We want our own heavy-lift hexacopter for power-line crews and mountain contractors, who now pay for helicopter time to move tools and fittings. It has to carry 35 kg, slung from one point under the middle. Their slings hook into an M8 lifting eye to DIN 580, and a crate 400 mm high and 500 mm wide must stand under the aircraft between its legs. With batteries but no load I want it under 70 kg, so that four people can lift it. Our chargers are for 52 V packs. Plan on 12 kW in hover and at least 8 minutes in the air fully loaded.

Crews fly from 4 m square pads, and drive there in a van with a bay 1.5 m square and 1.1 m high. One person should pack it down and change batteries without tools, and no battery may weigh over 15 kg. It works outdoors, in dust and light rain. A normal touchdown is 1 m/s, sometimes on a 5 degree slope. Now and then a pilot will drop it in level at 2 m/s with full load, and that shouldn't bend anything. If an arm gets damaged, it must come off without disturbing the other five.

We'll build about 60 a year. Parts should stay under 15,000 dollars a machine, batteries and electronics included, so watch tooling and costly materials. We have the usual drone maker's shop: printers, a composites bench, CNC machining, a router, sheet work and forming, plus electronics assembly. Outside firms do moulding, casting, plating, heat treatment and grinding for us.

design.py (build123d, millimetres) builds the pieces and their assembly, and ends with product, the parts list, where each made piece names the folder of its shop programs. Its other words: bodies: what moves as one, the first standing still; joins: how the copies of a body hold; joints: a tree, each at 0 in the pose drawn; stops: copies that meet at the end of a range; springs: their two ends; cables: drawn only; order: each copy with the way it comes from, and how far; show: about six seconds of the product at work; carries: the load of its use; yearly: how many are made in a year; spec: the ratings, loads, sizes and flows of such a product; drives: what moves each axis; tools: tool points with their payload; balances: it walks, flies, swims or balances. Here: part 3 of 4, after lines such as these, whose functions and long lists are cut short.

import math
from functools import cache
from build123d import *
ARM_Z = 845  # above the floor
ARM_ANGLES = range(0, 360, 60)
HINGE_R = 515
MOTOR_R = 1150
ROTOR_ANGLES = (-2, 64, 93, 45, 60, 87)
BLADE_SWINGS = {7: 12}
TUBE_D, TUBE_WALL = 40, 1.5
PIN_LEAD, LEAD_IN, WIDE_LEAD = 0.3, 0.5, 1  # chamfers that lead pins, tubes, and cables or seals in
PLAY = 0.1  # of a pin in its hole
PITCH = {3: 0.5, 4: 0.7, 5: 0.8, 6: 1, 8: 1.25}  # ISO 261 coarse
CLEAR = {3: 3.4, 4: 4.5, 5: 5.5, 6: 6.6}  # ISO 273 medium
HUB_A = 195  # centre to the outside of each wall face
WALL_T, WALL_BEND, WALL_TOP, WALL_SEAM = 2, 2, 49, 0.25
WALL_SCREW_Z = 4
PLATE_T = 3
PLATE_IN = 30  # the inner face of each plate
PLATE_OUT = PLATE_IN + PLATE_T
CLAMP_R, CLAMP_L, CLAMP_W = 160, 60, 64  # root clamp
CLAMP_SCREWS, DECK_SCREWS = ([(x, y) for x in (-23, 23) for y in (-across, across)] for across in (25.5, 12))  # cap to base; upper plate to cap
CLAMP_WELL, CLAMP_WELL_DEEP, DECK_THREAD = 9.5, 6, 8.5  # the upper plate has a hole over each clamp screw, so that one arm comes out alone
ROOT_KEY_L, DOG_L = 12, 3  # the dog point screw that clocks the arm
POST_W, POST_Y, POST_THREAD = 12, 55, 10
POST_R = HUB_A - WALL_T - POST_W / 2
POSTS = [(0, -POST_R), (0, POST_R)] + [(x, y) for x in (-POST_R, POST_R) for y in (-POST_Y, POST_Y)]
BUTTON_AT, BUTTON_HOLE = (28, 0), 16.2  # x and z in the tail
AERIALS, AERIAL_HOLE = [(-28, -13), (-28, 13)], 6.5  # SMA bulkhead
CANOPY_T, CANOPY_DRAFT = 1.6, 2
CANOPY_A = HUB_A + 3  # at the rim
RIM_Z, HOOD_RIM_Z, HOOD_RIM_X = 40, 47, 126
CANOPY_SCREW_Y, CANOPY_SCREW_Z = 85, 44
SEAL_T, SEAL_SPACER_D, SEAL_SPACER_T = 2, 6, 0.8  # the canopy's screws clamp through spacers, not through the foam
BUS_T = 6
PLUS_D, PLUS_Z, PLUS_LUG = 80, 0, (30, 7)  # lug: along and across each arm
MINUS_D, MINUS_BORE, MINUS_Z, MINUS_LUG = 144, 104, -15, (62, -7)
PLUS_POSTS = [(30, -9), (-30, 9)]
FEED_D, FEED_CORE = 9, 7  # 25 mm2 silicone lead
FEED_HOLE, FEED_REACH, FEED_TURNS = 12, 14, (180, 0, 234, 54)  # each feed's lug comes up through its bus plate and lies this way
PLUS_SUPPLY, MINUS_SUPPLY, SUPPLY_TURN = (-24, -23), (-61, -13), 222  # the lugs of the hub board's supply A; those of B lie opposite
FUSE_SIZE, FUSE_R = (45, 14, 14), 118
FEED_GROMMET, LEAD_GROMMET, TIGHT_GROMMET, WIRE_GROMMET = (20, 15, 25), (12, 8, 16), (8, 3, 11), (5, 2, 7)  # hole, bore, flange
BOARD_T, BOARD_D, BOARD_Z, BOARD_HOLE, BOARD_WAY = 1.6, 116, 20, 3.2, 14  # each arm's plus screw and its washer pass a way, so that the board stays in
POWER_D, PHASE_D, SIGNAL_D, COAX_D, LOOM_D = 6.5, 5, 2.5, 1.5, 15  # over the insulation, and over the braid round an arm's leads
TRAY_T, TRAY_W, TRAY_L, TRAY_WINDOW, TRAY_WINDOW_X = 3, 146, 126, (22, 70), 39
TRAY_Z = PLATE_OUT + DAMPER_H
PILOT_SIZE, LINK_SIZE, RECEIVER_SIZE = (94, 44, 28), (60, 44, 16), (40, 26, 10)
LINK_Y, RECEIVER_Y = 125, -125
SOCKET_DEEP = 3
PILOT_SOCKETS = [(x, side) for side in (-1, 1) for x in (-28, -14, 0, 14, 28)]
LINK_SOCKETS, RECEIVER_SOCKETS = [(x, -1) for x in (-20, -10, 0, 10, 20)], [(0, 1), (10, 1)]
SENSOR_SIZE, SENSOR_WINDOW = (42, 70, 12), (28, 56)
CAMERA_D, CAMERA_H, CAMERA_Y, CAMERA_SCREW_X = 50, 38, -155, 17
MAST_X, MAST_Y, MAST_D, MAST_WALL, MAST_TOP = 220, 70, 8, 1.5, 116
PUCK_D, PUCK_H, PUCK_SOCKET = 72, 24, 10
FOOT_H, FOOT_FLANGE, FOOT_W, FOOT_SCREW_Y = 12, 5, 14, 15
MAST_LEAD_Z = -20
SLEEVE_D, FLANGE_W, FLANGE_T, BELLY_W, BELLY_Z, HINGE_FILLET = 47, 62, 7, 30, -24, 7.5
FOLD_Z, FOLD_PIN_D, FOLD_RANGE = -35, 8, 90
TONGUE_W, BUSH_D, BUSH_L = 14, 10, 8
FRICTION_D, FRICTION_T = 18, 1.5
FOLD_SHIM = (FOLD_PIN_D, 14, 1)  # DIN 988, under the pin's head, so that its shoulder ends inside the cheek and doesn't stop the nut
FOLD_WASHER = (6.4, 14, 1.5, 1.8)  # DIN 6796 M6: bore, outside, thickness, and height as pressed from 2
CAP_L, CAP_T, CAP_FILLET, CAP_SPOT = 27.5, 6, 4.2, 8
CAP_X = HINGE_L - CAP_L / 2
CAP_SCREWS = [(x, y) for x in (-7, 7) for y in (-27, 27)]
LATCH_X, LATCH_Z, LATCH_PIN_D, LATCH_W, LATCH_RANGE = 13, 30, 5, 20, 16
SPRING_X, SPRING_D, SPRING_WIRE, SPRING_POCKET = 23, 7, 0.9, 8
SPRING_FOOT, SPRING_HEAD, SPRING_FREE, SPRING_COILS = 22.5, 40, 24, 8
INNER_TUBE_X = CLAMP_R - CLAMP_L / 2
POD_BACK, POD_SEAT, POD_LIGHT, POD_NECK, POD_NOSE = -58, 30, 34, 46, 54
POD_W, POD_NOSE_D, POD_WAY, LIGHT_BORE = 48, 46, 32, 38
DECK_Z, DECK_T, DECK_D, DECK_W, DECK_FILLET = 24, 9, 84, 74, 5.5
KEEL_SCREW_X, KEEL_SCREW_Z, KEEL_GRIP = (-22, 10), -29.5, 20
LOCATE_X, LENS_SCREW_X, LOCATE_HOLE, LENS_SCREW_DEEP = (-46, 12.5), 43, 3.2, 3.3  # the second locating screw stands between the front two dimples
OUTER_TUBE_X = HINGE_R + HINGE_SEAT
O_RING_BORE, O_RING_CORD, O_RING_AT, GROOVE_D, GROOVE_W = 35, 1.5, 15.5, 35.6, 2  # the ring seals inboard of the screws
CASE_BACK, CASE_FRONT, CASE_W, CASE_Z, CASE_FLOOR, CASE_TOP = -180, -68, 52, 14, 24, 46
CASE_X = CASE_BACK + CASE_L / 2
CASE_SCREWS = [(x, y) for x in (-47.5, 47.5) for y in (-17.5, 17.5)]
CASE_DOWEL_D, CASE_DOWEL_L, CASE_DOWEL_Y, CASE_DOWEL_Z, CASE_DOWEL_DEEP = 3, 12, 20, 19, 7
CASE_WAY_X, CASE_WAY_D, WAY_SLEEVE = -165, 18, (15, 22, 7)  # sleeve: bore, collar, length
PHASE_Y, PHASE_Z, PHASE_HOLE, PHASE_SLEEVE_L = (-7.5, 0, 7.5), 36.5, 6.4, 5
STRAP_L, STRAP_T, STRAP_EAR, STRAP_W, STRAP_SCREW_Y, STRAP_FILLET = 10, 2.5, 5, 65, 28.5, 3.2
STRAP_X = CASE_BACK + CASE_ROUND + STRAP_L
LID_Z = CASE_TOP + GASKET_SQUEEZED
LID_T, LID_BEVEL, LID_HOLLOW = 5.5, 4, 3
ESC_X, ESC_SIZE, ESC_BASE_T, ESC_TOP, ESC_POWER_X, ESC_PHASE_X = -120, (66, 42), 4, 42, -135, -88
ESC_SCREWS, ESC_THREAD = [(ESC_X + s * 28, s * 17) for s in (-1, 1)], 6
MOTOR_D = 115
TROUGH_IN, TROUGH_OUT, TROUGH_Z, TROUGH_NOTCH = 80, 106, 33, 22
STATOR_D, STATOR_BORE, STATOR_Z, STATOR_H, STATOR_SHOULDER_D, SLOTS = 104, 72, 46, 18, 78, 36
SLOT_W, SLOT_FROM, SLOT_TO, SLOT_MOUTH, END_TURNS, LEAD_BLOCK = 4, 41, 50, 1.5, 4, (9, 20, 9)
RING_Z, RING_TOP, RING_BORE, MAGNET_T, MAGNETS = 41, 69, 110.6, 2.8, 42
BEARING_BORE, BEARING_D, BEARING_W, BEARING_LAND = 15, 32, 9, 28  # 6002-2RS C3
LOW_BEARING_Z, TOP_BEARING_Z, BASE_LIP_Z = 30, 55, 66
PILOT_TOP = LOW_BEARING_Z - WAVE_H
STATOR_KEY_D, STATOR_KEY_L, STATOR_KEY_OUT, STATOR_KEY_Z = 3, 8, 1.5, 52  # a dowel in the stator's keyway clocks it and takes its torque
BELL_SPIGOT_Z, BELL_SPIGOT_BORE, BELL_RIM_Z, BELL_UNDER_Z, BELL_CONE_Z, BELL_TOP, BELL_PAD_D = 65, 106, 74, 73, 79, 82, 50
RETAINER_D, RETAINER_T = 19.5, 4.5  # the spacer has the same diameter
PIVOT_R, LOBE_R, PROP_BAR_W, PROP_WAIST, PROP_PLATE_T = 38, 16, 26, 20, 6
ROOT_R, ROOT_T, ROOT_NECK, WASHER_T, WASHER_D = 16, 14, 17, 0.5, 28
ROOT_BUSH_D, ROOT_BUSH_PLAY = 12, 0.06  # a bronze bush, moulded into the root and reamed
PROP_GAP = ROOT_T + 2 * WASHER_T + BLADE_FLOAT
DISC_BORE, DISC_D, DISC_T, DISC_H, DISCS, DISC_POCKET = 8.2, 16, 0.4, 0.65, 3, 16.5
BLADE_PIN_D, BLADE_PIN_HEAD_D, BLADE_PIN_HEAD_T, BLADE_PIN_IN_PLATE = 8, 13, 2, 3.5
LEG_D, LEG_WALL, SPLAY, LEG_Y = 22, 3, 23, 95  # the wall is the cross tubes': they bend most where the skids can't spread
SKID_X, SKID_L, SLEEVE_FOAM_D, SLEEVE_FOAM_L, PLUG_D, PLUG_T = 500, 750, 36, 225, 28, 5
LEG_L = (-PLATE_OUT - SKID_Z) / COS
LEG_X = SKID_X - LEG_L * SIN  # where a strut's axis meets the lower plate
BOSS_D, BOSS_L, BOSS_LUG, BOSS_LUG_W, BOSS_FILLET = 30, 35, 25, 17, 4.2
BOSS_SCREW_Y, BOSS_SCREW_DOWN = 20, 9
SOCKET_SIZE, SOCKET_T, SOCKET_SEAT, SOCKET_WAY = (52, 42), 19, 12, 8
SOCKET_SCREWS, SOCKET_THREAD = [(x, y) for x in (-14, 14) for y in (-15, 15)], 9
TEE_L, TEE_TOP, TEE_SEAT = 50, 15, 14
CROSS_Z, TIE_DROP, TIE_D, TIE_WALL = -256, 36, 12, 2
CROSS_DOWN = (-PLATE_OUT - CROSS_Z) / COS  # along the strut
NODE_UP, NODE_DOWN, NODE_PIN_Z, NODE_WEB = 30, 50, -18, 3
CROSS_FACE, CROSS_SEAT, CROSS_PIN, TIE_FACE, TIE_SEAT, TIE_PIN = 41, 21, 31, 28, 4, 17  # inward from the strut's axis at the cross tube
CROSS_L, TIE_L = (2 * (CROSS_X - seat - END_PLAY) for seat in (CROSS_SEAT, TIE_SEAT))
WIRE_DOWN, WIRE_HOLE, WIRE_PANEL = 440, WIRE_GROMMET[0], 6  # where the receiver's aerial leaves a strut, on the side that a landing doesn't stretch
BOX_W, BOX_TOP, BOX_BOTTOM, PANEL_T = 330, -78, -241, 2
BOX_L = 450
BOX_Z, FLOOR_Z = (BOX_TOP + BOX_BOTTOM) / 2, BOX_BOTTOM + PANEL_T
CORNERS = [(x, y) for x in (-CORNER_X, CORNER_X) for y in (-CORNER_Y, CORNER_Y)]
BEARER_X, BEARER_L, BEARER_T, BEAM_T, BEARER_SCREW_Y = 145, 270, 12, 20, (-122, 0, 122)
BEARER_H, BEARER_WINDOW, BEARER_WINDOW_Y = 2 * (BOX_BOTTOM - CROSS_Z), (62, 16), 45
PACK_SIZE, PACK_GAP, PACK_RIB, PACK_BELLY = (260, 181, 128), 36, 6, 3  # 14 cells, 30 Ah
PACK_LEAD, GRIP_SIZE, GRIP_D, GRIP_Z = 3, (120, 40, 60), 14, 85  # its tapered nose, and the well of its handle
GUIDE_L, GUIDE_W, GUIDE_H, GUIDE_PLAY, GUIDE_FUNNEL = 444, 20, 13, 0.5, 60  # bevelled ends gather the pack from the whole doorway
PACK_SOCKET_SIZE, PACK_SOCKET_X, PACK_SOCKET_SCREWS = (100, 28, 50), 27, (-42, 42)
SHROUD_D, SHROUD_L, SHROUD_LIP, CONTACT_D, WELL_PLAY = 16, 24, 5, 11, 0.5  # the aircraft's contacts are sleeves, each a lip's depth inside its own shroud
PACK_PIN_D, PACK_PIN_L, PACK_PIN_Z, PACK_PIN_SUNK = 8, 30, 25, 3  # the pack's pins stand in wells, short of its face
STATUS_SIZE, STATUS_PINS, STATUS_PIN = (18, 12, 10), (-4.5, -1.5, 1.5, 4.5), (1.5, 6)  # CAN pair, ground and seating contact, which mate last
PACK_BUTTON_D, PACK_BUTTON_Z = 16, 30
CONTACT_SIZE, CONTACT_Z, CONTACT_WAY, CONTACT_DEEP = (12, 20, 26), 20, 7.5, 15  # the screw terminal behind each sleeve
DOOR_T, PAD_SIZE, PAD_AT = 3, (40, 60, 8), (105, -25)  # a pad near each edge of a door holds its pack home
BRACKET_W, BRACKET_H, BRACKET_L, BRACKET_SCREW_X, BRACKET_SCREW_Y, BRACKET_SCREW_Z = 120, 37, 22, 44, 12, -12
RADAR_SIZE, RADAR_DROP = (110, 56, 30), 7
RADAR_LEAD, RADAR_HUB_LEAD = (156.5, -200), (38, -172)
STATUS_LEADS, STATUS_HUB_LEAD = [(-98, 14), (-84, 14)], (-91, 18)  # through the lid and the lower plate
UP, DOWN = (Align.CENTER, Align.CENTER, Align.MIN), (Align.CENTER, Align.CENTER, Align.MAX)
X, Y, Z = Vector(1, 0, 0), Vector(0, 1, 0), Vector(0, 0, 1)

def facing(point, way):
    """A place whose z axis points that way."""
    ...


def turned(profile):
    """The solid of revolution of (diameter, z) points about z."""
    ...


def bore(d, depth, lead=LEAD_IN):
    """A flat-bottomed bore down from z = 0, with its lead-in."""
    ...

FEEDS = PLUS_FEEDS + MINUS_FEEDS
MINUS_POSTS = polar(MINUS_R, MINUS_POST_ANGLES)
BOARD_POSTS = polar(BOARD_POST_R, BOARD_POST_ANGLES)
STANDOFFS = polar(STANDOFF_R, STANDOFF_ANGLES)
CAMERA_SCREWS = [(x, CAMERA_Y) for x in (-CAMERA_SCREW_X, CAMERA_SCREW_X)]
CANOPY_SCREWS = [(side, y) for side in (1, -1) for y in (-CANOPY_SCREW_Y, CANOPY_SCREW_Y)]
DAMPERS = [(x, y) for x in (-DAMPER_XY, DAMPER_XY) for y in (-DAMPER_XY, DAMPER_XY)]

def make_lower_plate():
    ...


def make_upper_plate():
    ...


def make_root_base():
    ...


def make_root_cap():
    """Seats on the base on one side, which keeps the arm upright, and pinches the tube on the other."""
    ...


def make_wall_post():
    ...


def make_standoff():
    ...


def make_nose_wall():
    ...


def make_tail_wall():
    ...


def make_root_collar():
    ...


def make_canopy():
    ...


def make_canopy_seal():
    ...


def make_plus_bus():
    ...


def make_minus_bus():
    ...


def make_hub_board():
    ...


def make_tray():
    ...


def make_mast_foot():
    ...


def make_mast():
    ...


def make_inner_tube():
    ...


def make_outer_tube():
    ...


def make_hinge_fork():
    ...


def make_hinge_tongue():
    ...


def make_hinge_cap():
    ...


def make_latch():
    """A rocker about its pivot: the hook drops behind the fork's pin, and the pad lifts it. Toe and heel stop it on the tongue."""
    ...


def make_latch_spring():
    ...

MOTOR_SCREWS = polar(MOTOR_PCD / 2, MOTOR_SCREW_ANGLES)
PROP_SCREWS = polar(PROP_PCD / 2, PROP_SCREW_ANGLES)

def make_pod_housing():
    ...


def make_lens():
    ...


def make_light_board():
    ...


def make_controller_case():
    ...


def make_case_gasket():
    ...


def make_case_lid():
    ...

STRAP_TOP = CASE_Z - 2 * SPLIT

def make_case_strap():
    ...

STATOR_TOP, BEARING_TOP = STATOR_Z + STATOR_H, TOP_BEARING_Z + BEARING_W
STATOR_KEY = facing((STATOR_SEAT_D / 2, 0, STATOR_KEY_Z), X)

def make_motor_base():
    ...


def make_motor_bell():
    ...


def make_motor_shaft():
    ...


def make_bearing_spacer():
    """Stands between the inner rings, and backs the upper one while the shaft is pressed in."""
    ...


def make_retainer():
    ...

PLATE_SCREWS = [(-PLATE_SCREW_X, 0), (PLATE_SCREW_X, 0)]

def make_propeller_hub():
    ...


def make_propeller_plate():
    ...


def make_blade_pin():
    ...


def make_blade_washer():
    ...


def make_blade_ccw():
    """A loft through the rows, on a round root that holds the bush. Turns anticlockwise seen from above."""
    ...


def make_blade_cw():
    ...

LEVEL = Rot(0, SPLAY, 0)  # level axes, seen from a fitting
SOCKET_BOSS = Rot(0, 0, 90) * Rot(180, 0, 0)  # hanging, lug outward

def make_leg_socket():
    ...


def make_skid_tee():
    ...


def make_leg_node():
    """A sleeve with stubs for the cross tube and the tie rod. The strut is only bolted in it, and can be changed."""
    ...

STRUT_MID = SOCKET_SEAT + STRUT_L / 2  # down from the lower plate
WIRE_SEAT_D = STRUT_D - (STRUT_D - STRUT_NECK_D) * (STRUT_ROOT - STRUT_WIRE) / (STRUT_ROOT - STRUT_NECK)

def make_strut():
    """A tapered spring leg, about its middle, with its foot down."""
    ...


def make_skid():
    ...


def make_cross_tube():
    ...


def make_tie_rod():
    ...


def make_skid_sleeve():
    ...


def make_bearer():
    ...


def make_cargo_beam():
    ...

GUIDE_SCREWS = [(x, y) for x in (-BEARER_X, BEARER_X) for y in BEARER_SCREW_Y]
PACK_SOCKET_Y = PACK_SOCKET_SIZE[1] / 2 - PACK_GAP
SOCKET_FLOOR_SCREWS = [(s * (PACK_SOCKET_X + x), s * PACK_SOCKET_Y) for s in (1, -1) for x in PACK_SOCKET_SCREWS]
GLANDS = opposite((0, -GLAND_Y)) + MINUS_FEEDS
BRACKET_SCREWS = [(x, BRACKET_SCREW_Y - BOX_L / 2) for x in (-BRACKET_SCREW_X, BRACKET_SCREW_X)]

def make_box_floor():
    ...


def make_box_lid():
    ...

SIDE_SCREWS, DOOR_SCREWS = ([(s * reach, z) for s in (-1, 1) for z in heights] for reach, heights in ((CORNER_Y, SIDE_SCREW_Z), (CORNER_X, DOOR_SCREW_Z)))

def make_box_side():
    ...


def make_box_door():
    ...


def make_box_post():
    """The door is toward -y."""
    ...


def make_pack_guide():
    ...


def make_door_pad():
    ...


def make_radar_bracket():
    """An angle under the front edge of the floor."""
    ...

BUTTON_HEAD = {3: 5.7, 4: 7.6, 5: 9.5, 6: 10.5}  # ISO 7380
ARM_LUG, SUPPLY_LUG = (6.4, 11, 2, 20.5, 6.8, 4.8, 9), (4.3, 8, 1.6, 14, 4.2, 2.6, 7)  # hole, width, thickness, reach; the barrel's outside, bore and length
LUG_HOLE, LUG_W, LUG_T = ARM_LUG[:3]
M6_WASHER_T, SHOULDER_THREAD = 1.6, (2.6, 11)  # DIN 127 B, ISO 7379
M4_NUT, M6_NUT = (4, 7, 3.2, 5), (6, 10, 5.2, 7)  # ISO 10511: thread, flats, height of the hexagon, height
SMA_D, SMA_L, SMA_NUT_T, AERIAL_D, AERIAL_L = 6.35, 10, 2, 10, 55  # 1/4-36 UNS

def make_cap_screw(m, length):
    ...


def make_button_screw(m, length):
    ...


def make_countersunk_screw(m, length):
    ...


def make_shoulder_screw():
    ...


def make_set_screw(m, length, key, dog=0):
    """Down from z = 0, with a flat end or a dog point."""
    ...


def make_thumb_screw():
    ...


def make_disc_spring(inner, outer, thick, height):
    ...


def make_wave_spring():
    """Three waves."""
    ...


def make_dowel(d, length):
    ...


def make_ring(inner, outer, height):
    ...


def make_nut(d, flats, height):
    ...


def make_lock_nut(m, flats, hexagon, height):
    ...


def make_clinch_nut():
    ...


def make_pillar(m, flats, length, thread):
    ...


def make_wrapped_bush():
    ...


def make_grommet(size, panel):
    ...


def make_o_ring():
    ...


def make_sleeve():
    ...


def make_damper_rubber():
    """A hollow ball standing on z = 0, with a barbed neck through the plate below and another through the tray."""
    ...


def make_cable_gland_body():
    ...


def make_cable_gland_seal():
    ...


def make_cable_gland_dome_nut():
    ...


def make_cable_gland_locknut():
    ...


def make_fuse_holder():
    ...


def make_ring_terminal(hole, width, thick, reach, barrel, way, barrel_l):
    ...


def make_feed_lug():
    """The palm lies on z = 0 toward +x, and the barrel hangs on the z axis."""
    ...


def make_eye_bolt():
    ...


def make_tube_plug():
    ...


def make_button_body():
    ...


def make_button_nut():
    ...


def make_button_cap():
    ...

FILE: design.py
def make_aerial():
    return turned([(0, -SMA_L), (SMA_D, -SMA_L), (SMA_D, 0), (AERIAL_D, 0), (AERIAL_D, 14), (AERIAL_D - 1, 16), (AERIAL_D - 2, AERIAL_L - 2), (AERIAL_D - 5, AERIAL_L), (0, AERIAL_L)])


def make_module(size, sockets):
    """A cased module on z = 0, with a plug socket let in at each (x, side)."""
    with BuildPart() as case:
        Box(*size, align=UP)
        fillet(case.edges().filter_by(Axis.Z), 3)
        chamfer(case.edges().group_by(Axis.Z)[-1], 1)
        with Locations(*[(x, side * size[1] / 2, size[2] / 2) for x, side in sockets]):
            Box(6, 2 * SOCKET_DEEP, 4, mode=Mode.SUBTRACT)
    return case.part


def make_current_sensor():
    with BuildPart() as sensor:
        with BuildSketch():
            RectangleRounded(*SENSOR_SIZE[:2], 8)
            SlotOverall(*SENSOR_WINDOW[::-1], rotation=90, mode=Mode.SUBTRACT)
        extrude(amount=SENSOR_SIZE[2])
    return sensor.part

def make_camera():
    """Hangs from z = 0: a collar and a ball, with the lens looking to -y."""
    with BuildPart() as camera:
        ball = CAMERA_D / 2 - 5
        Cylinder(CAMERA_D / 2, 12, align=DOWN)
        chamfer(camera.edges().sort_by(Axis.Z)[0], 3)
        with Locations(Z * (ball - CAMERA_H)):
            Sphere(ball)
        split(bisect_by=Plane.XY, keep=Keep.BOTTOM)
        with Locations(facing((0, -ball, ball - CAMERA_H - 4), -Y)):
            Cylinder(7, 6, align=DOWN)
            Cylinder(5, 1, align=DOWN, mode=Mode.SUBTRACT)
        with Locations((-CAMERA_SCREW_X, 0), (CAMERA_SCREW_X, 0)):
            Cylinder(3 / 2, 7, align=DOWN, mode=Mode.SUBTRACT)
    return camera.part


def make_gnss_puck():
    with BuildPart() as puck:
        add(turned([(0, PUCK_SOCKET), (MAST_D + PLAY, PUCK_SOCKET), (MAST_D + PLAY, 0), (16, 0), (20, 6), (PUCK_D - 6, 8), (PUCK_D, 11), (PUCK_D, PUCK_H), (0, PUCK_H)]))
        fillet(puck.edges().sort_by(Axis.Z)[-1], 10)
    return puck.part


def make_radar():
    """Hangs from z = 0 behind y = 0."""
    with BuildPart() as radar:
        Box(*RADAR_SIZE, align=(Align.CENTER, Align.MIN, Align.MAX))
        fillet(radar.edges().filter_by(Axis.Z), 4)
        with Locations(*[facing((x, 0, BRACKET_SCREW_Z + RADAR_DROP), Y) for x, _ in BRACKET_SCREWS]):
            Cylinder(3 / 2, 8, align=UP, mode=Mode.SUBTRACT)
    return radar.part


POLES = (-PACK_SOCKET_X, PACK_SOCKET_X)  # from the middle of a socket


def make_battery_pack():
    """On two runners, from its contact face at y = 0 toward -y; a handle crosses a well in the outer end, above the pack's own switch."""
    width, length, height = PACK_SIZE
    with BuildPart() as pack:
        with Locations(Z * PACK_BELLY):
            Box(width, length, height - PACK_BELLY, align=(Align.CENTER, Align.MAX, Align.MIN))
        fillet(pack.edges().filter_by(Axis.Y).group_by(Axis.Z)[-1], 8)
        with Locations((-width / 2, 0), (width / 2, 0)):
            Box(2 * PACK_RIB - GUIDE_PLAY, length, PACK_RIB, align=(Align.CENTER, Align.MAX, Align.MIN))
        for side in (-1, 1):
            split(bisect_by=Plane((side * (width / 2 - PACK_LEAD), 0, 0), z_dir=(2 * side, 1, 0)), keep=Keep.BOTTOM)
        with Locations((0, -length, GRIP_Z)):
            Box(*GRIP_SIZE, align=(Align.CENTER, Align.MIN, Align.CENTER), mode=Mode.SUBTRACT)
        with Locations(facing((0, GRIP_D / 2 + 1 - length, GRIP_Z), X)):
            Cylinder(GRIP_D / 2, GRIP_SIZE[0])
        with Locations(facing((0, -length, PACK_BUTTON_Z), -Y)):
            Hole(PACK_BUTTON_D / 2, 1)
        with Locations(*[facing((PACK_SOCKET_X + x, 0, PACK_PIN_Z), Y) for x in POLES]):
            add(bore(SHROUD_D + WELL_PLAY, SHROUD_L + WELL_PLAY, WIDE_LEAD), mode=Mode.SUBTRACT)
            Hole(PACK_PIN_D / 2, PACK_PIN_SUNK + PACK_PIN_L)
        with Locations((PACK_SOCKET_X, 0, PACK_PIN_Z)):
            Box(*[size + WELL_PLAY for size in STATUS_SIZE], align=(Align.CENTER, Align.MAX, Align.CENTER), mode=Mode.SUBTRACT)
        with Locations(*[facing((PACK_SOCKET_X + x, -STATUS_SIZE[1] - WELL_PLAY, PACK_PIN_Z), Y) for x in STATUS_PINS]):
            Cylinder(STATUS_PIN[0] / 2, STATUS_PIN[1], align=UP)
    return pack.part


CONTACT_TOP = CONTACT_Z + CONTACT_SIZE[2]
CONTACT_REACH = PACK_SOCKET_SIZE[1] / 2 + SHROUD_L - SHROUD_LIP
FEED_SCREW_Z = CONTACT_TOP - CONTACT_DEEP / 2


def make_pack_socket():
    """Closed round its two contacts, but for the pack's pins, the feeds and a key to their screws. The status plug stands between the shrouds."""
    face = -PACK_SOCKET_SIZE[1] / 2
    with BuildPart() as socket:
        Box(*PACK_SOCKET_SIZE, align=UP)
        fillet(socket.edges().filter_by(Axis.Z), 3)
        with Locations((0, face, PACK_PIN_Z)):
            Box(*STATUS_SIZE, align=(Align.CENTER, Align.MAX, Align.CENTER))
        chamfer(socket.edges().group_by(Axis.Y)[0], WIDE_LEAD)
        with Locations(*[facing((x, face - STATUS_SIZE[1], PACK_PIN_Z), -Y) for x in STATUS_PINS]):
            Hole(STATUS_PIN[0] / 2, STATUS_PIN[1])
        with Locations(Z * PACK_SOCKET_SIZE[2]):  # takes the keyed plug of the status lead
            Box(6, 4, SOCKET_DEEP, align=DOWN, mode=Mode.SUBTRACT)
        with Locations(*[facing((x, face, PACK_PIN_Z), -Y) for x in POLES]):
            Cylinder(SHROUD_D / 2, SHROUD_L, align=UP)
        chamfer(socket.edges().group_by(Axis.Y)[0], WIDE_LEAD)
        with Locations(*[facing((x, face - SHROUD_L, PACK_PIN_Z), -Y) for x in POLES]):
            add(bore(PACK_PIN_D + WELL_PLAY, SHROUD_LIP), mode=Mode.SUBTRACT)
        with Locations(*[(x, 0) for x in POLES]):
            with Locations(Z * CONTACT_Z):
                Box(*CONTACT_SIZE, align=UP, mode=Mode.SUBTRACT)
                Cylinder(FEED_D / 2 + PLAY, PACK_SOCKET_SIZE[2], align=UP, mode=Mode.SUBTRACT)
            for d, z in ((CONTACT_D, PACK_PIN_Z), (CLEAR[6], FEED_SCREW_Z)):
                with Locations(facing(Z * z, -Y)):
                    Cylinder(d / 2, CONTACT_REACH, align=UP, mode=Mode.SUBTRACT)
        with Locations(*[(x, 0) for x in PACK_SOCKET_SCREWS]):
            Cylinder(4 / 2, 10, align=UP, mode=Mode.SUBTRACT)
    return socket.part


def make_pack_contact():
    """In the socket's axes: a sleeve toward -y on a screw terminal that takes the feed from above."""
    with BuildPart() as contact:
        with Locations(Z * CONTACT_Z):
            Box(*CONTACT_SIZE, align=UP)
        with Locations(facing((0, -CONTACT_REACH, PACK_PIN_Z), -Y)):
            Cylinder(CONTACT_D / 2, CONTACT_REACH - CONTACT_SIZE[1] / 2, align=DOWN)
            add(bore(PACK_PIN_D, SHROUD_L - SHROUD_LIP), mode=Mode.SUBTRACT)
        with Locations(Z * CONTACT_TOP):
            add(bore(CONTACT_WAY, CONTACT_DEEP), mode=Mode.SUBTRACT)
        with Locations(facing(Z * FEED_SCREW_Z, -Y)):
            Cylinder(6 / 2, CONTACT_SIZE[1], align=UP, mode=Mode.SUBTRACT)
    return contact.part


ESC_DECK = CASE_FLOOR + ESC_BASE_T + BOARD_T


def make_speed_controller():
    """In the pod's axes: heat spreader and board, two capacitors, and screw terminals for supply, signal and phases."""
    blocks = (ESC_POWER_X + 4, ESC_PHASE_X - 4)
    with BuildPart() as controller:
        with BuildSketch(Plane.XY.offset(CASE_FLOOR)):
            with Locations((ESC_X, 0)):
                RectangleRounded(*ESC_SIZE, 5)
            with Locations(*ESC_SCREWS):
                Circle(CLEAR[3] / 2, mode=Mode.SUBTRACT)
        extrude(amount=ESC_DECK - CASE_FLOOR)
        with Locations(*[facing((sum(blocks) / 2, y, ESC_DECK + 6), X) for y in (-13, 13)]):
            Cylinder(12.5 / 2, 25)
        with Locations(*[(x, 0, ESC_DECK) for x in blocks]):
            Box(8, 28, ESC_TOP - ESC_DECK, align=UP)
        with Locations(*[(x, y, ESC_TOP) for x in blocks for y in PHASE_Y]):
            Hole(5 / 2, 2)
    return controller.part


def stator_slots():
    with BuildSketch() as slots:
        with PolarLocations((SLOT_FROM + SLOT_TO) / 2, SLOTS):
            Rectangle(SLOT_TO - SLOT_FROM, SLOT_W)
    return slots.sketch


def make_stator_core():
    with BuildPart() as core:
        with BuildSketch(Plane.XY.offset(STATOR_Z)):
            Circle(STATOR_D / 2)
            Circle(STATOR_BORE / 2, mode=Mode.SUBTRACT)
            add(stator_slots(), mode=Mode.SUBTRACT)
            with Locations((STATOR_BORE / 2, 0)):
                Rectangle(2 * (STATOR_KEY_OUT + PLAY), STATOR_KEY_D + PLAY, mode=Mode.SUBTRACT)
            with PolarLocations(STATOR_D / 2, SLOTS):
                Rectangle(STATOR_D - 2 * SLOT_TO + 1, SLOT_MOUTH, mode=Mode.SUBTRACT)
        extrude(amount=STATOR_H)
    return core.part


LEAD_BLOCK_X = -TROUGH_OUT / 2 + 1


def make_stator_windings():
    with BuildPart() as windings:
        with BuildSketch(Plane.XY.offset(STATOR_Z)):
            add(stator_slots())
        extrude(amount=STATOR_H)
        with Locations(Z * (STATOR_Z - END_TURNS), Z * STATOR_TOP):
            add(make_ring(2 * SLOT_FROM - 1, 2 * SLOT_TO + 1, END_TURNS))
        with Locations((LEAD_BLOCK_X, 0, STATOR_Z - END_TURNS + 0.5)):
            Box(*LEAD_BLOCK, align=(Align.MIN, Align.CENTER, Align.MAX))
    return windings.part


def make_magnet_ring():
    with BuildPart() as ring:
        with Locations(Z * RING_Z):
            add(make_ring(RING_BORE, MOTOR_D, RING_TOP - RING_Z))
        with Locations(Z * STATOR_Z), PolarLocations(RING_BORE / 2 - MAGNET_T, MAGNETS):
            Box(MAGNET_T + 0.2, 6.5, STATOR_H, align=(Align.MIN, Align.CENTER, Align.MIN))
    return ring.part


# ================================================================ Places
def on(frames, *places):
    """Each place in each frame."""
    return [frame * place for frame in frames for place in places]


def spots(points, z, way=Z):
    return [facing((x, y, z), way) for x, y in points]


FLIP, HALF_TURN, ALONG_X, ALONG_Y = Rot(180, 0, 0), Rot(0, 0, 180), Rot(0, 90, 0), Rot(0, 0, 90)
HUB = Pos(0, 0, ARM_Z)
SIDES = [HUB, HUB * HALF_TURN]
ARMS = [HUB * Rot(0, 0, a) for a in ARM_ANGLES]
CLAMPS, TONGUES, PODS = (on(ARMS, Pos(r, 0, 0)) for r in (CLAMP_R, HINGE_R, MOTOR_R))
FORKS = on(TONGUES, HALF_TURN)
HINGE_CAPS = on(TONGUES, HALF_TURN * Pos(CAP_X, 0, 0), Pos(CAP_X, 0, 0))
CASES = on(PODS, Pos(CASE_X, 0, 0))
ROTORS = [pod * Rot(0, 0, turn - a) for pod, turn, a in zip(PODS, ROTOR_ANGLES, ARM_ANGLES)]
LID_GLANDS = on([HUB], *spots(GLANDS, BOX_TOP))
BLADE_Z = BELL_TOP + PROP_PLATE_T + WASHER_T + ROOT_T / 2
PROP_TOP = BELL_TOP + 2 * PROP_PLATE_T + PROP_GAP
BLADES = on(ROTORS, Pos(PIVOT_R, 0, BLADE_Z), HALF_TURN * Pos(PIVOT_R, 0, BLADE_Z))
DISC_STACK = [Pos(0, 0, (i + 1) * DISC_H) * FLIP if i % 2 else Pos(0, 0, i * DISC_H) for i in range(DISCS)]
CW_BLADES, CCW_BLADES = ([place * Rot(0, 0, BLADE_SWINGS.get(i, 0)) for i, place in enumerate(BLADES) if i // 2 % 2 == odd] for odd in (0, 1))
LEGS = on(SIDES, *[Pos(LEG_X, y, -PLATE_OUT) * Rot(0, -SPLAY, 0) for y in (-LEG_Y, LEG_Y)])
NODES = on(LEGS, Pos(0, 0, -CROSS_DOWN))
NODE_BOLTS = [node * facing(Z * NODE_PIN_Z, Y * side) for node, side in zip(NODES, (-1, 1, -1, 1))]  # heads outboard
TEES = [leg * Pos(0, 0, -LEG_L) * Rot(0, 0, 180 * (i % 2)) for i, leg in enumerate(LEGS)]
SKIDS = [tee * Pos(0, LEG_Y, 0) for tee in TEES[::2]]
SKID_ENDS = on(SKIDS, Pos(0, -SKID_L / 2, 0), HALF_TURN * Pos(0, -SKID_L / 2, 0))
BOSS_SCREW = facing((BOSS_LUG_W / 2, BOSS_SCREW_Y, BOSS_L - BOSS_SCREW_DOWN), X)
BOX_SIDES = on(SIDES, Pos(BOX_W / 2 - PANEL_T, 0, BOX_Z) * Location(Plane.YZ))
DOORS = on(SIDES, Pos(0, PANEL_T - BOX_L / 2, BOX_Z) * Location(Plane.XZ))
PACK_SOCKETS = on(SIDES, Pos(PACK_SOCKET_X, PACK_SOCKET_Y, FLOOR_Z))
CONTACTS = on(PACK_SOCKETS, *[Pos(x, 0, 0) for x in POLES])
BRACKET = HUB * Pos(0, -BOX_L / 2, BOX_BOTTOM)
BUS_TOPS = (PLUS_Z + BUS_T, MINUS_Z + BUS_T)
PLUS_LUGS, MINUS_LUGS = (on(ARMS, Pos(*lug, z)) for lug, z in zip((PLUS_LUG, MINUS_LUG), BUS_TOPS))
FEED_LUGS = [HUB * Pos(x, y, BUS_TOPS[i // 2]) * Rot(0, 0, turn) for i, ((x, y), turn) in enumerate(zip(FEEDS, FEED_TURNS))]
SUPPLY_LUGS = on(SIDES, *[Pos(x, y, z) * Rot(0, 0, SUPPLY_TURN) for (x, y), z in zip((PLUS_SUPPLY, MINUS_SUPPLY), BUS_TOPS)])
FUSES = on(SIDES, Rot(0, 0, SUPPLY_TURN) * Pos(FUSE_R, 0, -PLATE_IN))
TERMINALS = on(PLUS_LUGS + MINUS_LUGS + on(FEED_LUGS, Pos(FEED_REACH, 0, 0)), Pos(0, 0, LUG_T))
BUTTON = HUB * facing((BUTTON_AT[0], HUB_A, BUTTON_AT[1]), Y)
AERIAL_SEATS = [HUB * facing((x, HUB_A, z), Y) for x, z in AERIALS]
PILOT, LINK, RECEIVER = on([HUB], Pos(0, 0, TRAY_Z + TRAY_T) * ALONG_Y, Pos(0, LINK_Y, PLATE_OUT), Pos(0, RECEIVER_Y, PLATE_OUT))
RADAR = BRACKET * Pos(0, PANEL_T, -RADAR_DROP)
MAST_POST = POSTS.index((POST_R, POST_Y))  # the mast's foot shares this post's screw
WALL_SCREWS = [facing((math.copysign(HUB_A, x), y, WALL_SCREW_Z), X * x) if x else facing((0, math.copysign(HUB_A, y), WALL_SCREW_Z), Y * y) for x, y in POSTS]
CANOPY_FACE = CANOPY_A - (CANOPY_SCREW_Z - RIM_Z - BUTTON_HEAD[3] / 2) * math.tan(math.radians(CANOPY_DRAFT))
PLUS_POST_L, MINUS_POST_L, BOARD_POST_L = PLATE_IN + PLUS_Z, PLATE_IN + MINUS_Z, PLATE_IN + BOARD_Z

if __name__ == "__main__":
    lower_plate, upper_plate, root_base, root_cap, root_collar = make_lower_plate(), make_upper_plate(), make_root_base(), make_root_cap(), make_root_collar()
    wall_post, standoff, nose_wall, tail_wall, canopy, canopy_seal = make_wall_post(), make_standoff(), make_nose_wall(), make_tail_wall(), make_canopy(), make_canopy_seal()
    plus_bus, minus_bus, hub_board, tray, mast_foot, mast = make_plus_bus(), make_minus_bus(), make_hub_board(), make_tray(), make_mast_foot(), make_mast()
    inner_tube, outer_tube, hinge_fork, hinge_tongue, hinge_cap = make_inner_tube(), make_outer_tube(), make_hinge_fork(), make_hinge_tongue(), make_hinge_cap()
    latch, latch_spring, pod_housing, lens, light_board = make_latch(), make_latch_spring(), make_pod_housing(), make_lens(), make_light_board()
    controller_case, case_gasket, case_lid, case_strap = make_controller_case(), make_case_gasket(), make_case_lid(), make_case_strap()
    motor_base, motor_bell, motor_shaft, bearing_spacer, retainer = make_motor_base(), make_motor_bell(), make_motor_shaft(), make_bearing_spacer(), make_retainer()
    propeller_hub, propeller_plate, blade_pin, blade_washer = make_propeller_hub(), make_propeller_plate(), make_blade_pin(), make_blade_washer()
    leg_socket, skid_tee, leg_node, strut, skid = make_leg_socket(), make_skid_tee(), make_leg_node(), make_strut(), make_skid()
    cross_tube, tie_rod, skid_sleeve, box_bearer, cargo_beam = make_cross_tube(), make_tie_rod(), make_skid_sleeve(), make_bearer(), make_cargo_beam()
    box_floor, box_lid, box_side, box_door, box_post = make_box_floor(), make_box_lid(), make_box_side(), make_box_door(), make_box_post()
    pack_guide, door_pad, radar_bracket = make_pack_guide(), make_door_pad(), make_radar_bracket()

    cap_m3x14, cap_m4x14, cap_m4x16, cap_m4x20, cap_m4x25, cap_m4x40 = (make_cap_screw(*size) for size in ((3, 14), (4, 14), (4, 16), (4, 20), (4, 25), (4, 40)))
    cap_m5x16, cap_m5x35, set_m6x8, dog_screw = make_cap_screw(5, 16), make_cap_screw(5, 35), make_set_screw(6, 8, 3), make_set_screw(6, ROOT_KEY_L, 3, DOG_L)
    button_m3x8, button_m3x12, button_m4x6, button_m4x8, button_m4x10 = (make_button_screw(*size) for size in ((3, 8), (3, 12), (4, 6), (4, 8), (4, 10)))
    button_m3x10, button_m5x10, button_m5x16, button_m6x10 = (make_button_screw(*size) for size in ((3, 10), (5, 10), (5, 16), (6, 10)))
    sunk_m3x10, sunk_m4x14, sunk_m5x12, sunk_m6x16 = (make_countersunk_screw(*size) for size in ((3, 10), (4, 14), (5, 12), (6, 16)))
    dowel_3x8, dowel_3x12, dowel_4x6, dowel_4x30, dowel_5x30 = (make_dowel(*size) for size in ((3, 8), (3, 12), (4, 6), (4, 30), (5, 30)))
    shoulder_screw, fold_washer, lock_nut, wrapped_bush = make_shoulder_screw(), make_disc_spring(*FOLD_WASHER), make_lock_nut(*M6_NUT), make_wrapped_bush()
    fold_shim, friction_washer = make_ring(*FOLD_SHIM), make_ring(BUSH_D + PLAY, FRICTION_D, FRICTION_T)
    thumb_screw, clinch_nut, o_ring, node_nut, eye_bolt, tube_plug = make_thumb_screw(), make_clinch_nut(), make_o_ring(), make_lock_nut(*M4_NUT), make_eye_bolt(), make_tube_plug()
    ring_terminal, supply_lug, feed_lug, spring_washer = make_ring_terminal(*ARM_LUG), make_ring_terminal(*SUPPLY_LUG), make_feed_lug(), make_ring(6.1, 11.8, M6_WASHER_T)
    seal_spacer, way_sleeve, phase_sleeve = make_ring(3.2, SEAL_SPACER_D, SEAL_SPACER_T), make_sleeve(), make_ring(PHASE_D, PHASE_HOLE, PHASE_SLEEVE_L)
    inner_ring, outer_ring, wave_spring, disc_spring = make_ring(BEARING_BORE, 20.4, BEARING_W), make_ring(21, BEARING_D, BEARING_W), make_wave_spring(), make_disc_spring(DISC_BORE, DISC_D, DISC_T, DISC_H)
    blade_cw, blade_ccw, blade_bush = make_blade_cw(), make_blade_ccw(), make_ring(BLADE_PIN_D + ROOT_BUSH_PLAY, ROOT_BUSH_D, ROOT_T)
    stator_core, stator_windings, magnet_ring, speed_controller = make_stator_core(), make_stator_windings(), make_magnet_ring(), make_speed_controller()
    plus_post, minus_post, board_post = make_pillar(4, 8, PLUS_POST_L, 6), make_pillar(4, 8, MINUS_POST_L, 6), make_pillar(3, 5.5, BOARD_POST_L, 8)
    hub_grommet, lead_grommet = make_grommet(FEED_GROMMET, PLATE_T), make_grommet(TIGHT_GROMMET, PANEL_T)
    gland_body, gland_seal, gland_dome, gland_nut = make_cable_gland_body(), make_cable_gland_seal(), make_cable_gland_dome_nut(), make_cable_gland_locknut()
    plate_grommet, panel_grommet, strut_grommet = make_grommet(LEAD_GROMMET, PLATE_T), make_grommet(LEAD_GROMMET, PANEL_T), make_grommet(WIRE_GROMMET, WIRE_PANEL)
    fuse_holder, damper_rubber, current_sensor, camera, gnss_puck, radar = make_fuse_holder(), make_damper_rubber(), make_current_sensor(), make_camera(), make_gnss_puck(), make_radar()
    flight_controller, data_link, receiver = make_module(PILOT_SIZE, PILOT_SOCKETS), make_module(LINK_SIZE, LINK_SOCKETS), make_module(RECEIVER_SIZE, RECEIVER_SOCKETS)
    button_body, button_cap, button_nut, aerial, aerial_nut = make_button_body(), make_button_cap(), make_button_nut(), make_aerial(), make_nut(SMA_D, 8, SMA_NUT_T)
    battery_pack, pack_pin, pack_socket, pack_contact = make_battery_pack(), make_dowel(PACK_PIN_D, PACK_PIN_L), make_pack_socket(), make_pack_contact()

    assembly = Compound(children=[
        HUB * Pos(0, 0, -PLATE_OUT) * lower_plate,  # Lower plate-1
        HUB * Pos(0, 0, PLATE_IN) * upper_plate,  # Upper plate-1
        *[place * root_base for place in on(CLAMPS, FLIP)],  # Root base
        *[place * root_cap for place in CLAMPS],  # Root cap
        *[place * dog_screw for place in on(CLAMPS, Pos(0, 0, TUBE_D / 2 - DOG_L + ROOT_KEY_L))],  # Root locating screw
        *[place * button_m5x16 for place in on(CLAMPS, *spots(CLAMP_SCREWS, -PLATE_OUT, -Z))],  # Root base screw
        *[place * cap_m5x35 for place in on(CLAMPS, *spots(CLAMP_SCREWS, PLATE_IN - CLAMP_WELL_DEEP))],  # Root cap screw
        *[place * button_m5x10 for place in on(CLAMPS, *spots(DECK_SCREWS, PLATE_OUT))],  # Deck screw
        *[place * wall_post for place in on([HUB], *[Pos(x, y, 0) * Rot(0, 0, 0 if x else 90) for x, y in POSTS])],  # Wall post
        *[place * standoff for place in on([HUB], *spots(STANDOFFS, 0))],  # Standoff
        *[place * button_m4x10 for place in on([HUB], *spots(POSTS + STANDOFFS, -PLATE_OUT, -Z))],  # Lower plate screw
        *[place * button_m4x10 for place in on([HUB], *spots(POSTS + STANDOFFS, PLATE_OUT))],  # Upper plate screw
        HUB * HALF_TURN * nose_wall,  # Nose wall-1
        HUB * tail_wall,  # Tail wall-1
        *[HUB * place * button_m3x8 for i, place in enumerate(WALL_SCREWS) if i != MAST_POST],  # Wall screw
        *[HUB * facing((side * (HUB_A - WALL_T), y, CANOPY_SCREW_Z), X * -side) * clinch_nut for side, y in CANOPY_SCREWS],  # Canopy nut
        HUB * canopy_seal,  # Canopy seal-1
        *[HUB * facing((side * HUB_A, y, CANOPY_SCREW_Z), X * side) * seal_spacer for side, y in CANOPY_SCREWS],  # Seal spacer
        HUB * canopy,  # Canopy-1
        *[HUB * facing((side * CANOPY_FACE, y, CANOPY_SCREW_Z), X * side) * button_m3x8 for side, y in CANOPY_SCREWS],  # Canopy screw

        *[place * plus_post for place in on([HUB], *spots(PLUS_POSTS, -PLATE_IN))],  # Plus insulator
        *[place * minus_post for place in on([HUB], *spots(MINUS_POSTS, -PLATE_IN))],  # Minus insulator
        *[place * button_m4x8 for place in on([HUB], *spots(PLUS_POSTS + MINUS_POSTS, -PLATE_OUT, -Z))],  # Insulator screw
        HUB * Pos(0, 0, PLUS_Z) * plus_bus,  # Plus bus-1
        HUB * Pos(0, 0, MINUS_Z) * minus_bus,  # Minus bus-1
        *[place * button_m4x10 for place in on([HUB], *spots(PLUS_POSTS, BUS_TOPS[0]), *spots(MINUS_POSTS, BUS_TOPS[1]))],  # Bus screw
        *[place * ring_terminal for place in PLUS_LUGS + MINUS_LUGS],  # Ring terminal
        *[place * feed_lug for place in FEED_LUGS],  # Feed lug
        *[place * spring_washer for place in TERMINALS],  # Terminal washer
        *[place * button_m6x10 for place in on(TERMINALS, Pos(0, 0, M6_WASHER_T))],  # Terminal screw
        *[place * supply_lug for place in SUPPLY_LUGS],  # Supply lug
        *[place * button_m4x6 for place in on(SUPPLY_LUGS, Pos(0, 0, SUPPLY_LUG[2]))],  # Supply screw
        *[place * fuse_holder for place in FUSES],  # Supply fuse
        *[place * hub_grommet for place in on([HUB], *spots(FEEDS, -PLATE_IN))],  # Hub grommet
        *[place * plate_grommet for place in on([HUB], *spots([RADAR_HUB_LEAD, STATUS_HUB_LEAD], -PLATE_IN))],  # Plate grommet
        HUB * Pos(0, 0, -PLATE_IN) * current_sensor,  # Current sensor-1
        *[place * board_post for place in on([HUB], *spots(BOARD_POSTS, -PLATE_IN))],  # Board pillar
        HUB * Pos(0, 0, BOARD_Z) * hub_board,  # Hub board-1
        *[place * button_m3x8 for place in on([HUB], *spots(BOARD_POSTS, -PLATE_OUT, -Z), *spots(BOARD_POSTS, BOARD_Z + BOARD_T))],  # Board screw

        *[place * damper_rubber for place in on([HUB], *spots(DAMPERS, PLATE_OUT))],  # Damper rubber
        HUB * Pos(0, 0, TRAY_Z) * tray,  # Tray-1
        PILOT * flight_controller,  # Flight controller-1
        LINK * data_link,  # Data link-1
        RECEIVER * receiver,  # Receiver-1
        HUB * Pos(0, CAMERA_Y, -PLATE_OUT) * camera,  # Camera-1
        *[place * button_m3x8 for place in on([HUB], *spots(CAMERA_SCREWS, -PLATE_IN))],  # Camera screw
        BUTTON * button_body,  # Stop switch-1
        BUTTON * button_cap,  # Stop button-1
        BUTTON * button_nut,  # Switch nut-1
        *[place * aerial for place in AERIAL_SEATS],  # Aerial
        *[place * aerial_nut for place in on(AERIAL_SEATS, Pos(0, 0, -WALL_T) * FLIP)],  # Aerial nut
        HUB * Pos(MAST_X, MAST_Y, WALL_SCREW_Z) * mast_foot,  # Mast foot-1
        HUB * facing((HUB_A - WALL_T, MAST_Y + FOOT_SCREW_Y, WALL_SCREW_Z), -X) * clinch_nut,  # Mast nut-1
        *[HUB * facing((HUB_A + FOOT_FLANGE, MAST_Y + y, WALL_SCREW_Z), X) * button_m3x12 for y in (-FOOT_SCREW_Y, FOOT_SCREW_Y)],  # Mast screw
        HUB * Pos(MAST_X, MAST_Y, MAST_TOP) * ALONG_X * mast,  # Mast-1
        HUB * Pos(MAST_X, MAST_Y, MAST_TOP - PUCK_SOCKET) * gnss_puck,  # Satellite antenna-1
        HUB * facing((HUB_A, MAST_Y, MAST_LEAD_Z), X) * panel_grommet,  # Wall grommet-1

        *[place * inner_tube for place in on(ARMS, Pos(INNER_TUBE_X, 0, 0))],  # Inner tube
        *[place * root_collar for place in on(ARMS, Pos(HUB_A, 0, 0) * ALONG_X)],  # Root collar
        *[place * hinge_fork for place in FORKS],  # Hinge fork
        *[place * hinge_tongue for place in TONGUES],  # Hinge tongue
        *[place * hinge_cap for place in HINGE_CAPS],  # Hinge cap
        *[place * dowel_4x6 for place in on(HINGE_CAPS, Pos(0, 0, BELLY_Z))],  # Hinge dowel
        *[place * cap_m4x14 for place in on(HINGE_CAPS, *spots(CAP_SCREWS, CAP_T))],  # Cap screw
        *[place * wrapped_bush for place in on(TONGUES, *[facing(Z * FOLD_Z, Y * s) for s in (1, -1)])],  # Fold bush
        *[place * friction_washer for place in on(TONGUES, *[facing((0, s * TONGUE_W / 2, FOLD_Z), Y * s) for s in (1, -1)])],  # Friction washer
        *[place * fold_shim for place in on(TONGUES, facing((0, BELLY_W / 2, FOLD_Z), Y))],  # Fold shim
        *[place * shoulder_screw for place in on(TONGUES, facing((0, FOLD_SHIM[2] - BELLY_W / 2, FOLD_Z), Y))],  # Fold pin
        *[place * fold_washer for place in on(TONGUES, facing((0, -BELLY_W / 2, FOLD_Z), -Y))],  # Fold washer
        *[place * lock_nut for place in on(TONGUES, facing((0, -BELLY_W / 2 - FOLD_WASHER[3], FOLD_Z), -Y))],  # Fold nut
        *[place * dowel_5x30 for place in on(FORKS, facing((LATCH_X, -BELLY_W / 2, LATCH_Z), Y))],  # Catch pin
        *[place * dowel_5x30 for place in on(TONGUES, facing((LATCH_X, -BELLY_W / 2, LATCH_Z), Y))],  # Latch pin
        *[place * latch for place in on(TONGUES, Pos(LATCH_X, 0, LATCH_Z))],  # Latch
        *[place * latch_spring for place in on(TONGUES, Pos(SPRING_X, 0, SPRING_FOOT))],  # Latch spring
        *[place * outer_tube for place in on(ARMS, Pos(OUTER_TUBE_X, 0, 0))],  # Outer tube

        *[place * pod_housing for place in PODS],  # Pod housing
        *[place * cap_m4x20 for place in on(PODS, *[facing((x, KEEL_GRIP / 2, KEEL_SCREW_Z), Y) for x in KEEL_SCREW_X])],  # Pod clamp screw
        *[place * button_m3x8 for place in on(PODS, *[facing((x, s * POD_W / 2, 0), Y * s) for x in LOCATE_X for s in (1, -1)])],  # Pod locating screw
        *[place * light_board for place in on(PODS, Pos(POD_LIGHT, 0, 0) * ALONG_X)],  # Light board
        *[place * lens for place in on(PODS, Pos(POD_NOSE, 0, 0) * ALONG_X)],  # Lens
        *[place * o_ring for place in on(PODS, Pos(POD_NOSE - O_RING_AT, 0, 0) * ALONG_X)],  # Lens O-ring
        *[place * button_m3x8 for place in on(PODS, *[facing((LENS_SCREW_X, s * POD_W / 2, 0), Y * s) for s in (1, -1)])],  # Lens screw
        *[place * controller_case for place in CASES],  # Controller case
        *[place * dowel_3x12 for place in on(PODS, *[facing((POD_BACK - CASE_DOWEL_L / 2, y, CASE_DOWEL_Z), X) for y in (-CASE_DOWEL_Y, CASE_DOWEL_Y)])],  # Case dowel
        *[place * case_strap for place in on(PODS, Pos(STRAP_X, 0, 0))],  # Case strap
        *[place * cap_m3x14 for place in on(PODS, *spots([(STRAP_X, -STRAP_SCREW_Y), (STRAP_X, STRAP_SCREW_Y)], STRAP_TOP - STRAP_EAR, -Z))],  # Strap screw
        *[place * way_sleeve for place in on(PODS, Pos(CASE_WAY_X, 0, CASE_FLOOR))],  # Way sleeve
        *[place * phase_sleeve for place in on(PODS, *[facing((CASE_FRONT, y, PHASE_Z), -X) for y in PHASE_Y])],  # Phase sleeve
        *[place * speed_controller for place in PODS],  # Speed controller
        *[place * button_m3x10 for place in on(PODS, *spots(ESC_SCREWS, ESC_DECK))],  # Controller screw
        *[place * case_gasket for place in on(CASES, Pos(0, 0, CASE_TOP))],  # Case gasket
        *[place * case_lid for place in on(CASES, Pos(0, 0, LID_Z))],  # Case lid
        *[place * sunk_m3x10 for place in on(CASES, *spots(CASE_SCREWS, LID_Z + LID_T))],  # Lid screw

        *[place * motor_base for place in PODS],  # Motor base
        *[place * cap_m5x16 for place in on(PODS, *spots(MOTOR_SCREWS, DECK_Z - DECK_T, -Z))],  # Motor screw
        *[place * outer_ring for place in on(PODS, Pos(0, 0, LOW_BEARING_Z), Pos(0, 0, TOP_BEARING_Z))],  # Bearing outer ring
        *[place * inner_ring for place in on(ROTORS, Pos(0, 0, LOW_BEARING_Z), Pos(0, 0, TOP_BEARING_Z))],  # Bearing inner ring
        *[place * bearing_spacer for place in on(ROTORS, Pos(0, 0, LOW_BEARING_Z + BEARING_W))],  # Bearing spacer
        *[place * wave_spring for place in on(PODS, Pos(0, 0, PILOT_TOP))],  # Bearing spring
        *[place * dowel_3x8 for place in on(PODS, STATOR_KEY * Pos(0, 0, STATOR_KEY_OUT - STATOR_KEY_L))],  # Stator key
        *[place * stator_core for place in PODS],  # Stator core
        *[place * stator_windings for place in PODS],  # Stator windings
        *[place * magnet_ring for place in ROTORS],  # Magnet ring
        *[place * motor_bell for place in ROTORS],  # Motor bell
        *[place * motor_shaft for place in ROTORS],  # Motor shaft
        *[place * retainer for place in on(ROTORS, Pos(0, 0, LOW_BEARING_Z - RETAINER_T) * FLIP)],  # Retainer
        *[place * sunk_m6x16 for place in on(ROTORS, Pos(0, 0, LOW_BEARING_Z - RETAINER_T) * FLIP)],  # Retainer screw

        *[place * propeller_hub for place in on(ROTORS, Pos(0, 0, BELL_TOP))],  # Propeller hub
        *[place * cap_m4x14 for place in on(ROTORS, *spots(PROP_SCREWS, BELL_TOP + PROP_PLATE_T))],  # Propeller screw
        *[place * blade_pin for place in on(BLADES, Pos(0, 0, BELL_TOP - BLADE_Z))],  # Blade pin
        *[place * blade_washer for place in on(BLADES, Pos(0, 0, -ROOT_T / 2 - WASHER_T), Pos(0, 0, ROOT_T / 2))],  # Blade washer
        *[place * disc_spring for place in on(on(BLADES, Pos(0, 0, ROOT_T / 2 + WASHER_T)), *DISC_STACK)],  # Blade spring
        *[place * blade_cw for place in CW_BLADES],  # Clockwise blade
        *[place * blade_ccw for place in CCW_BLADES],  # Anticlockwise blade
        *[place * blade_bush for place in on(BLADES, Pos(0, 0, -ROOT_T / 2))],  # Blade bush
        *[place * propeller_plate for place in on(ROTORS, Pos(0, 0, PROP_TOP - PROP_PLATE_T))],  # Propeller plate
        *[place * sunk_m4x14 for place in on(ROTORS, *spots(PLATE_SCREWS, PROP_TOP))],  # Propeller plate screw
        *[place * sunk_m5x12 for place in on(BLADES, Pos(0, 0, PROP_TOP - BLADE_Z))],  # Blade screw

        *[place * leg_socket for place in LEGS],  # Leg socket
        *[place * button_m4x10 for place in on(LEGS, *[LEVEL * Pos(x, y, PLATE_T) for x, y in SOCKET_SCREWS])],  # Socket screw
        *[place * cap_m4x16 for place in on(LEGS, Pos(0, 0, -SOCKET_T) * SOCKET_BOSS * BOSS_SCREW)],  # Socket clamp screw
        *[place * strut for place in on(LEGS, Pos(0, 0, -STRUT_MID))],  # Strut
        LEGS[0] * facing((0, WIRE_SEAT_D / 2, -WIRE_DOWN), Y) * strut_grommet,  # Strut grommet-1
        *[place * leg_node for place in NODES],  # Leg node
        *[place * dowel_4x30 for place in on(NODES, LEVEL * facing((-CROSS_PIN, -BOSS_D / 2, 0), Y))],  # Node pin
        *[place * dowel_5x30 for place in on(NODES, LEVEL * facing((-TIE_PIN, -BOSS_D / 2, -TIE_DROP), Y))],  # Tie pin
        *[place * cap_m4x40 for place in on(NODE_BOLTS, Pos(0, 0, BOSS_D / 2))],  # Node screw
        *[place * node_nut for place in on(NODE_BOLTS, FLIP * Pos(0, 0, BOSS_D / 2))],  # Node nut
        *[HUB * Pos(-CROSS_L / 2, y, CROSS_Z) * cross_tube for y in (-LEG_Y, LEG_Y)],  # Cross tube
        *[HUB * Pos(-TIE_L / 2, y, CROSS_Z - TIE_DROP) * tie_rod for y in (-LEG_Y, LEG_Y)],  # Tie rod
        *[place * skid_tee for place in TEES],  # Skid tee
        *[place * cap_m4x16 for place in on(TEES, Pos(0, 0, TEE_TOP) * BOSS_SCREW)],  # Tee clamp screw
        *[place * dowel_4x30 for place in on(TEES, facing(X * -BOSS_D / 2, X))],  # Tee pin
        *[place * skid for place in on(SKID_ENDS[::2], ALONG_Y)],  # Skid
        *[place * skid_sleeve for place in on(SKID_ENDS, ALONG_Y)],  # Skid sleeve
        *[place * tube_plug for place in on(SKID_ENDS, facing((0, 0, 0), -Y))],  # Skid plug

        *[place * box_bearer for place in on(SIDES, Pos(BEARER_X, 0, CROSS_Z))],  # Bearer
        HUB * Pos(0, 0, CROSS_Z) * cargo_beam,  # Cargo beam-1
        HUB * Pos(0, 0, CROSS_Z - BEARER_H / 2) * FLIP * eye_bolt,  # Cargo eye-1
        HUB * Pos(0, 0, BOX_BOTTOM) * box_floor,  # Box floor-1
        HUB * Pos(0, 0, BOX_TOP - PANEL_T) * box_lid,  # Box lid-1
        *[place * box_post for place in on([HUB], *[Pos(x, y, BOX_Z) * Rot(0, 0, 180 * (y > 0)) for x, y in CORNERS])],  # Box post
        *[place * button_m4x10 for place in on([HUB], *spots(CORNERS, BOX_BOTTOM, -Z), *spots(CORNERS, BOX_TOP))],  # Box screw
        *[place * box_side for place in BOX_SIDES],  # Box side
        *[place * button_m3x8 for place in on(BOX_SIDES, *spots(SIDE_SCREWS, PANEL_T))],  # Side screw
        *[place * box_door for place in DOORS],  # Box door
        *[place * thumb_screw for place in on(DOORS, *spots(DOOR_SCREWS, DOOR_T))],  # Door screw
        *[place * door_pad for place in on(DOORS, *[Pos(s * PAD_AT[0], PAD_AT[1], 0) * FLIP for s in (-1, 1)])],  # Door pad
        *[place * pack_guide for place in on(SIDES, Pos(BEARER_X, 0, FLOOR_Z))],  # Pack guide
        *[place * cap_m4x25 for place in on([HUB], *spots(GUIDE_SCREWS, FLOOR_Z + GUIDE_H))],  # Guide screw
        *[place * pack_socket for place in PACK_SOCKETS],  # Pack socket
        *[place * pack_contact for place in CONTACTS],  # Pack contact
        *[place * set_m6x8 for place in on(CONTACTS, facing((0, -CONTACT_SIZE[1] / 2 - 1.5, FEED_SCREW_Z), -Y))],  # Feed screw
        *[place * button_m4x10 for place in on([HUB], *spots(SOCKET_FLOOR_SCREWS, BOX_BOTTOM, -Z))],  # Pack socket screw
        *[place * battery_pack for place in on(SIDES, Pos(0, -PACK_GAP, FLOOR_Z))],  # Battery pack
        *[place * pack_pin for place in on(CONTACTS, facing((0, -PACK_SOCKET_SIZE[1] / 2 - PACK_PIN_SUNK, PACK_PIN_Z), -Y))],  # Pack pin
        *[place * gland_body for place in LID_GLANDS],  # Feed gland
        *[place * gland_seal for place in LID_GLANDS],  # Gland seal
        *[place * gland_dome for place in LID_GLANDS],  # Gland dome nut
        *[place * gland_nut for place in LID_GLANDS],  # Gland nut
        *[place * lead_grommet for place in on([HUB], *spots([RADAR_LEAD], FLOOR_Z), *spots([RADAR_LEAD, *STATUS_LEADS], BOX_TOP))],  # Lead grommet
        BRACKET * radar_bracket,  # Radar bracket-1
        *[place * clinch_nut for place in on([HUB], *spots(BRACKET_SCREWS, BOX_BOTTOM - PANEL_T, -Z))],  # Bracket nut
        *[place * button_m3x8 for place in on([HUB], *spots(BRACKET_SCREWS, FLOOR_Z))],  # Bracket screw
        RADAR * radar,  # Radar altimeter-1
        *[BRACKET * facing((x, 0, BRACKET_SCREW_Z), -Y) * button_m3x8 for x, _ in BRACKET_SCREWS],  # Radar screw
    ])


# ================================================================ Product
def xyz(frame, point=(0, 0, 0)):
    return [round(v, 3) + 0 for v in (frame * Pos(*point)).position]


def aim(frame, way):
    return [round(v, 5) + 0 for v in ((frame * Pos(*way)).position - frame.position).normalized()]


def one(name, k=0):
    return f"{name}-{k + 1}"


def some(name, count, k=0):
    """The k-th run of so many copies."""
    return [one(name, k * count + i) for i in range(count)]


def thread(m, start, end, male=False, pitch=None):
    return {"male": male, "d": m, "pitch": pitch or PITCH.get(m, 1 if m > 8 else 0.7), "from": list(start), "to": list(end)}


def upright(m, points, top, bottom):
    return [thread(m, (x, y, top), (x, y, bottom)) for x, y in points]


def both_ends(m, low, high, depth):
    return upright(m, [(0, 0)], low, low + depth) + upright(m, [(0, 0)], high, high - depth)


def across(m, point, way, reach):
    return thread(m, Vector(point) - way * reach, Vector(point) + way * reach)


def made(material, finish, threads=(), **more):
    return {"material": material, "finish": finish, **({"threads": list(threads)} if threads else {}), **more}
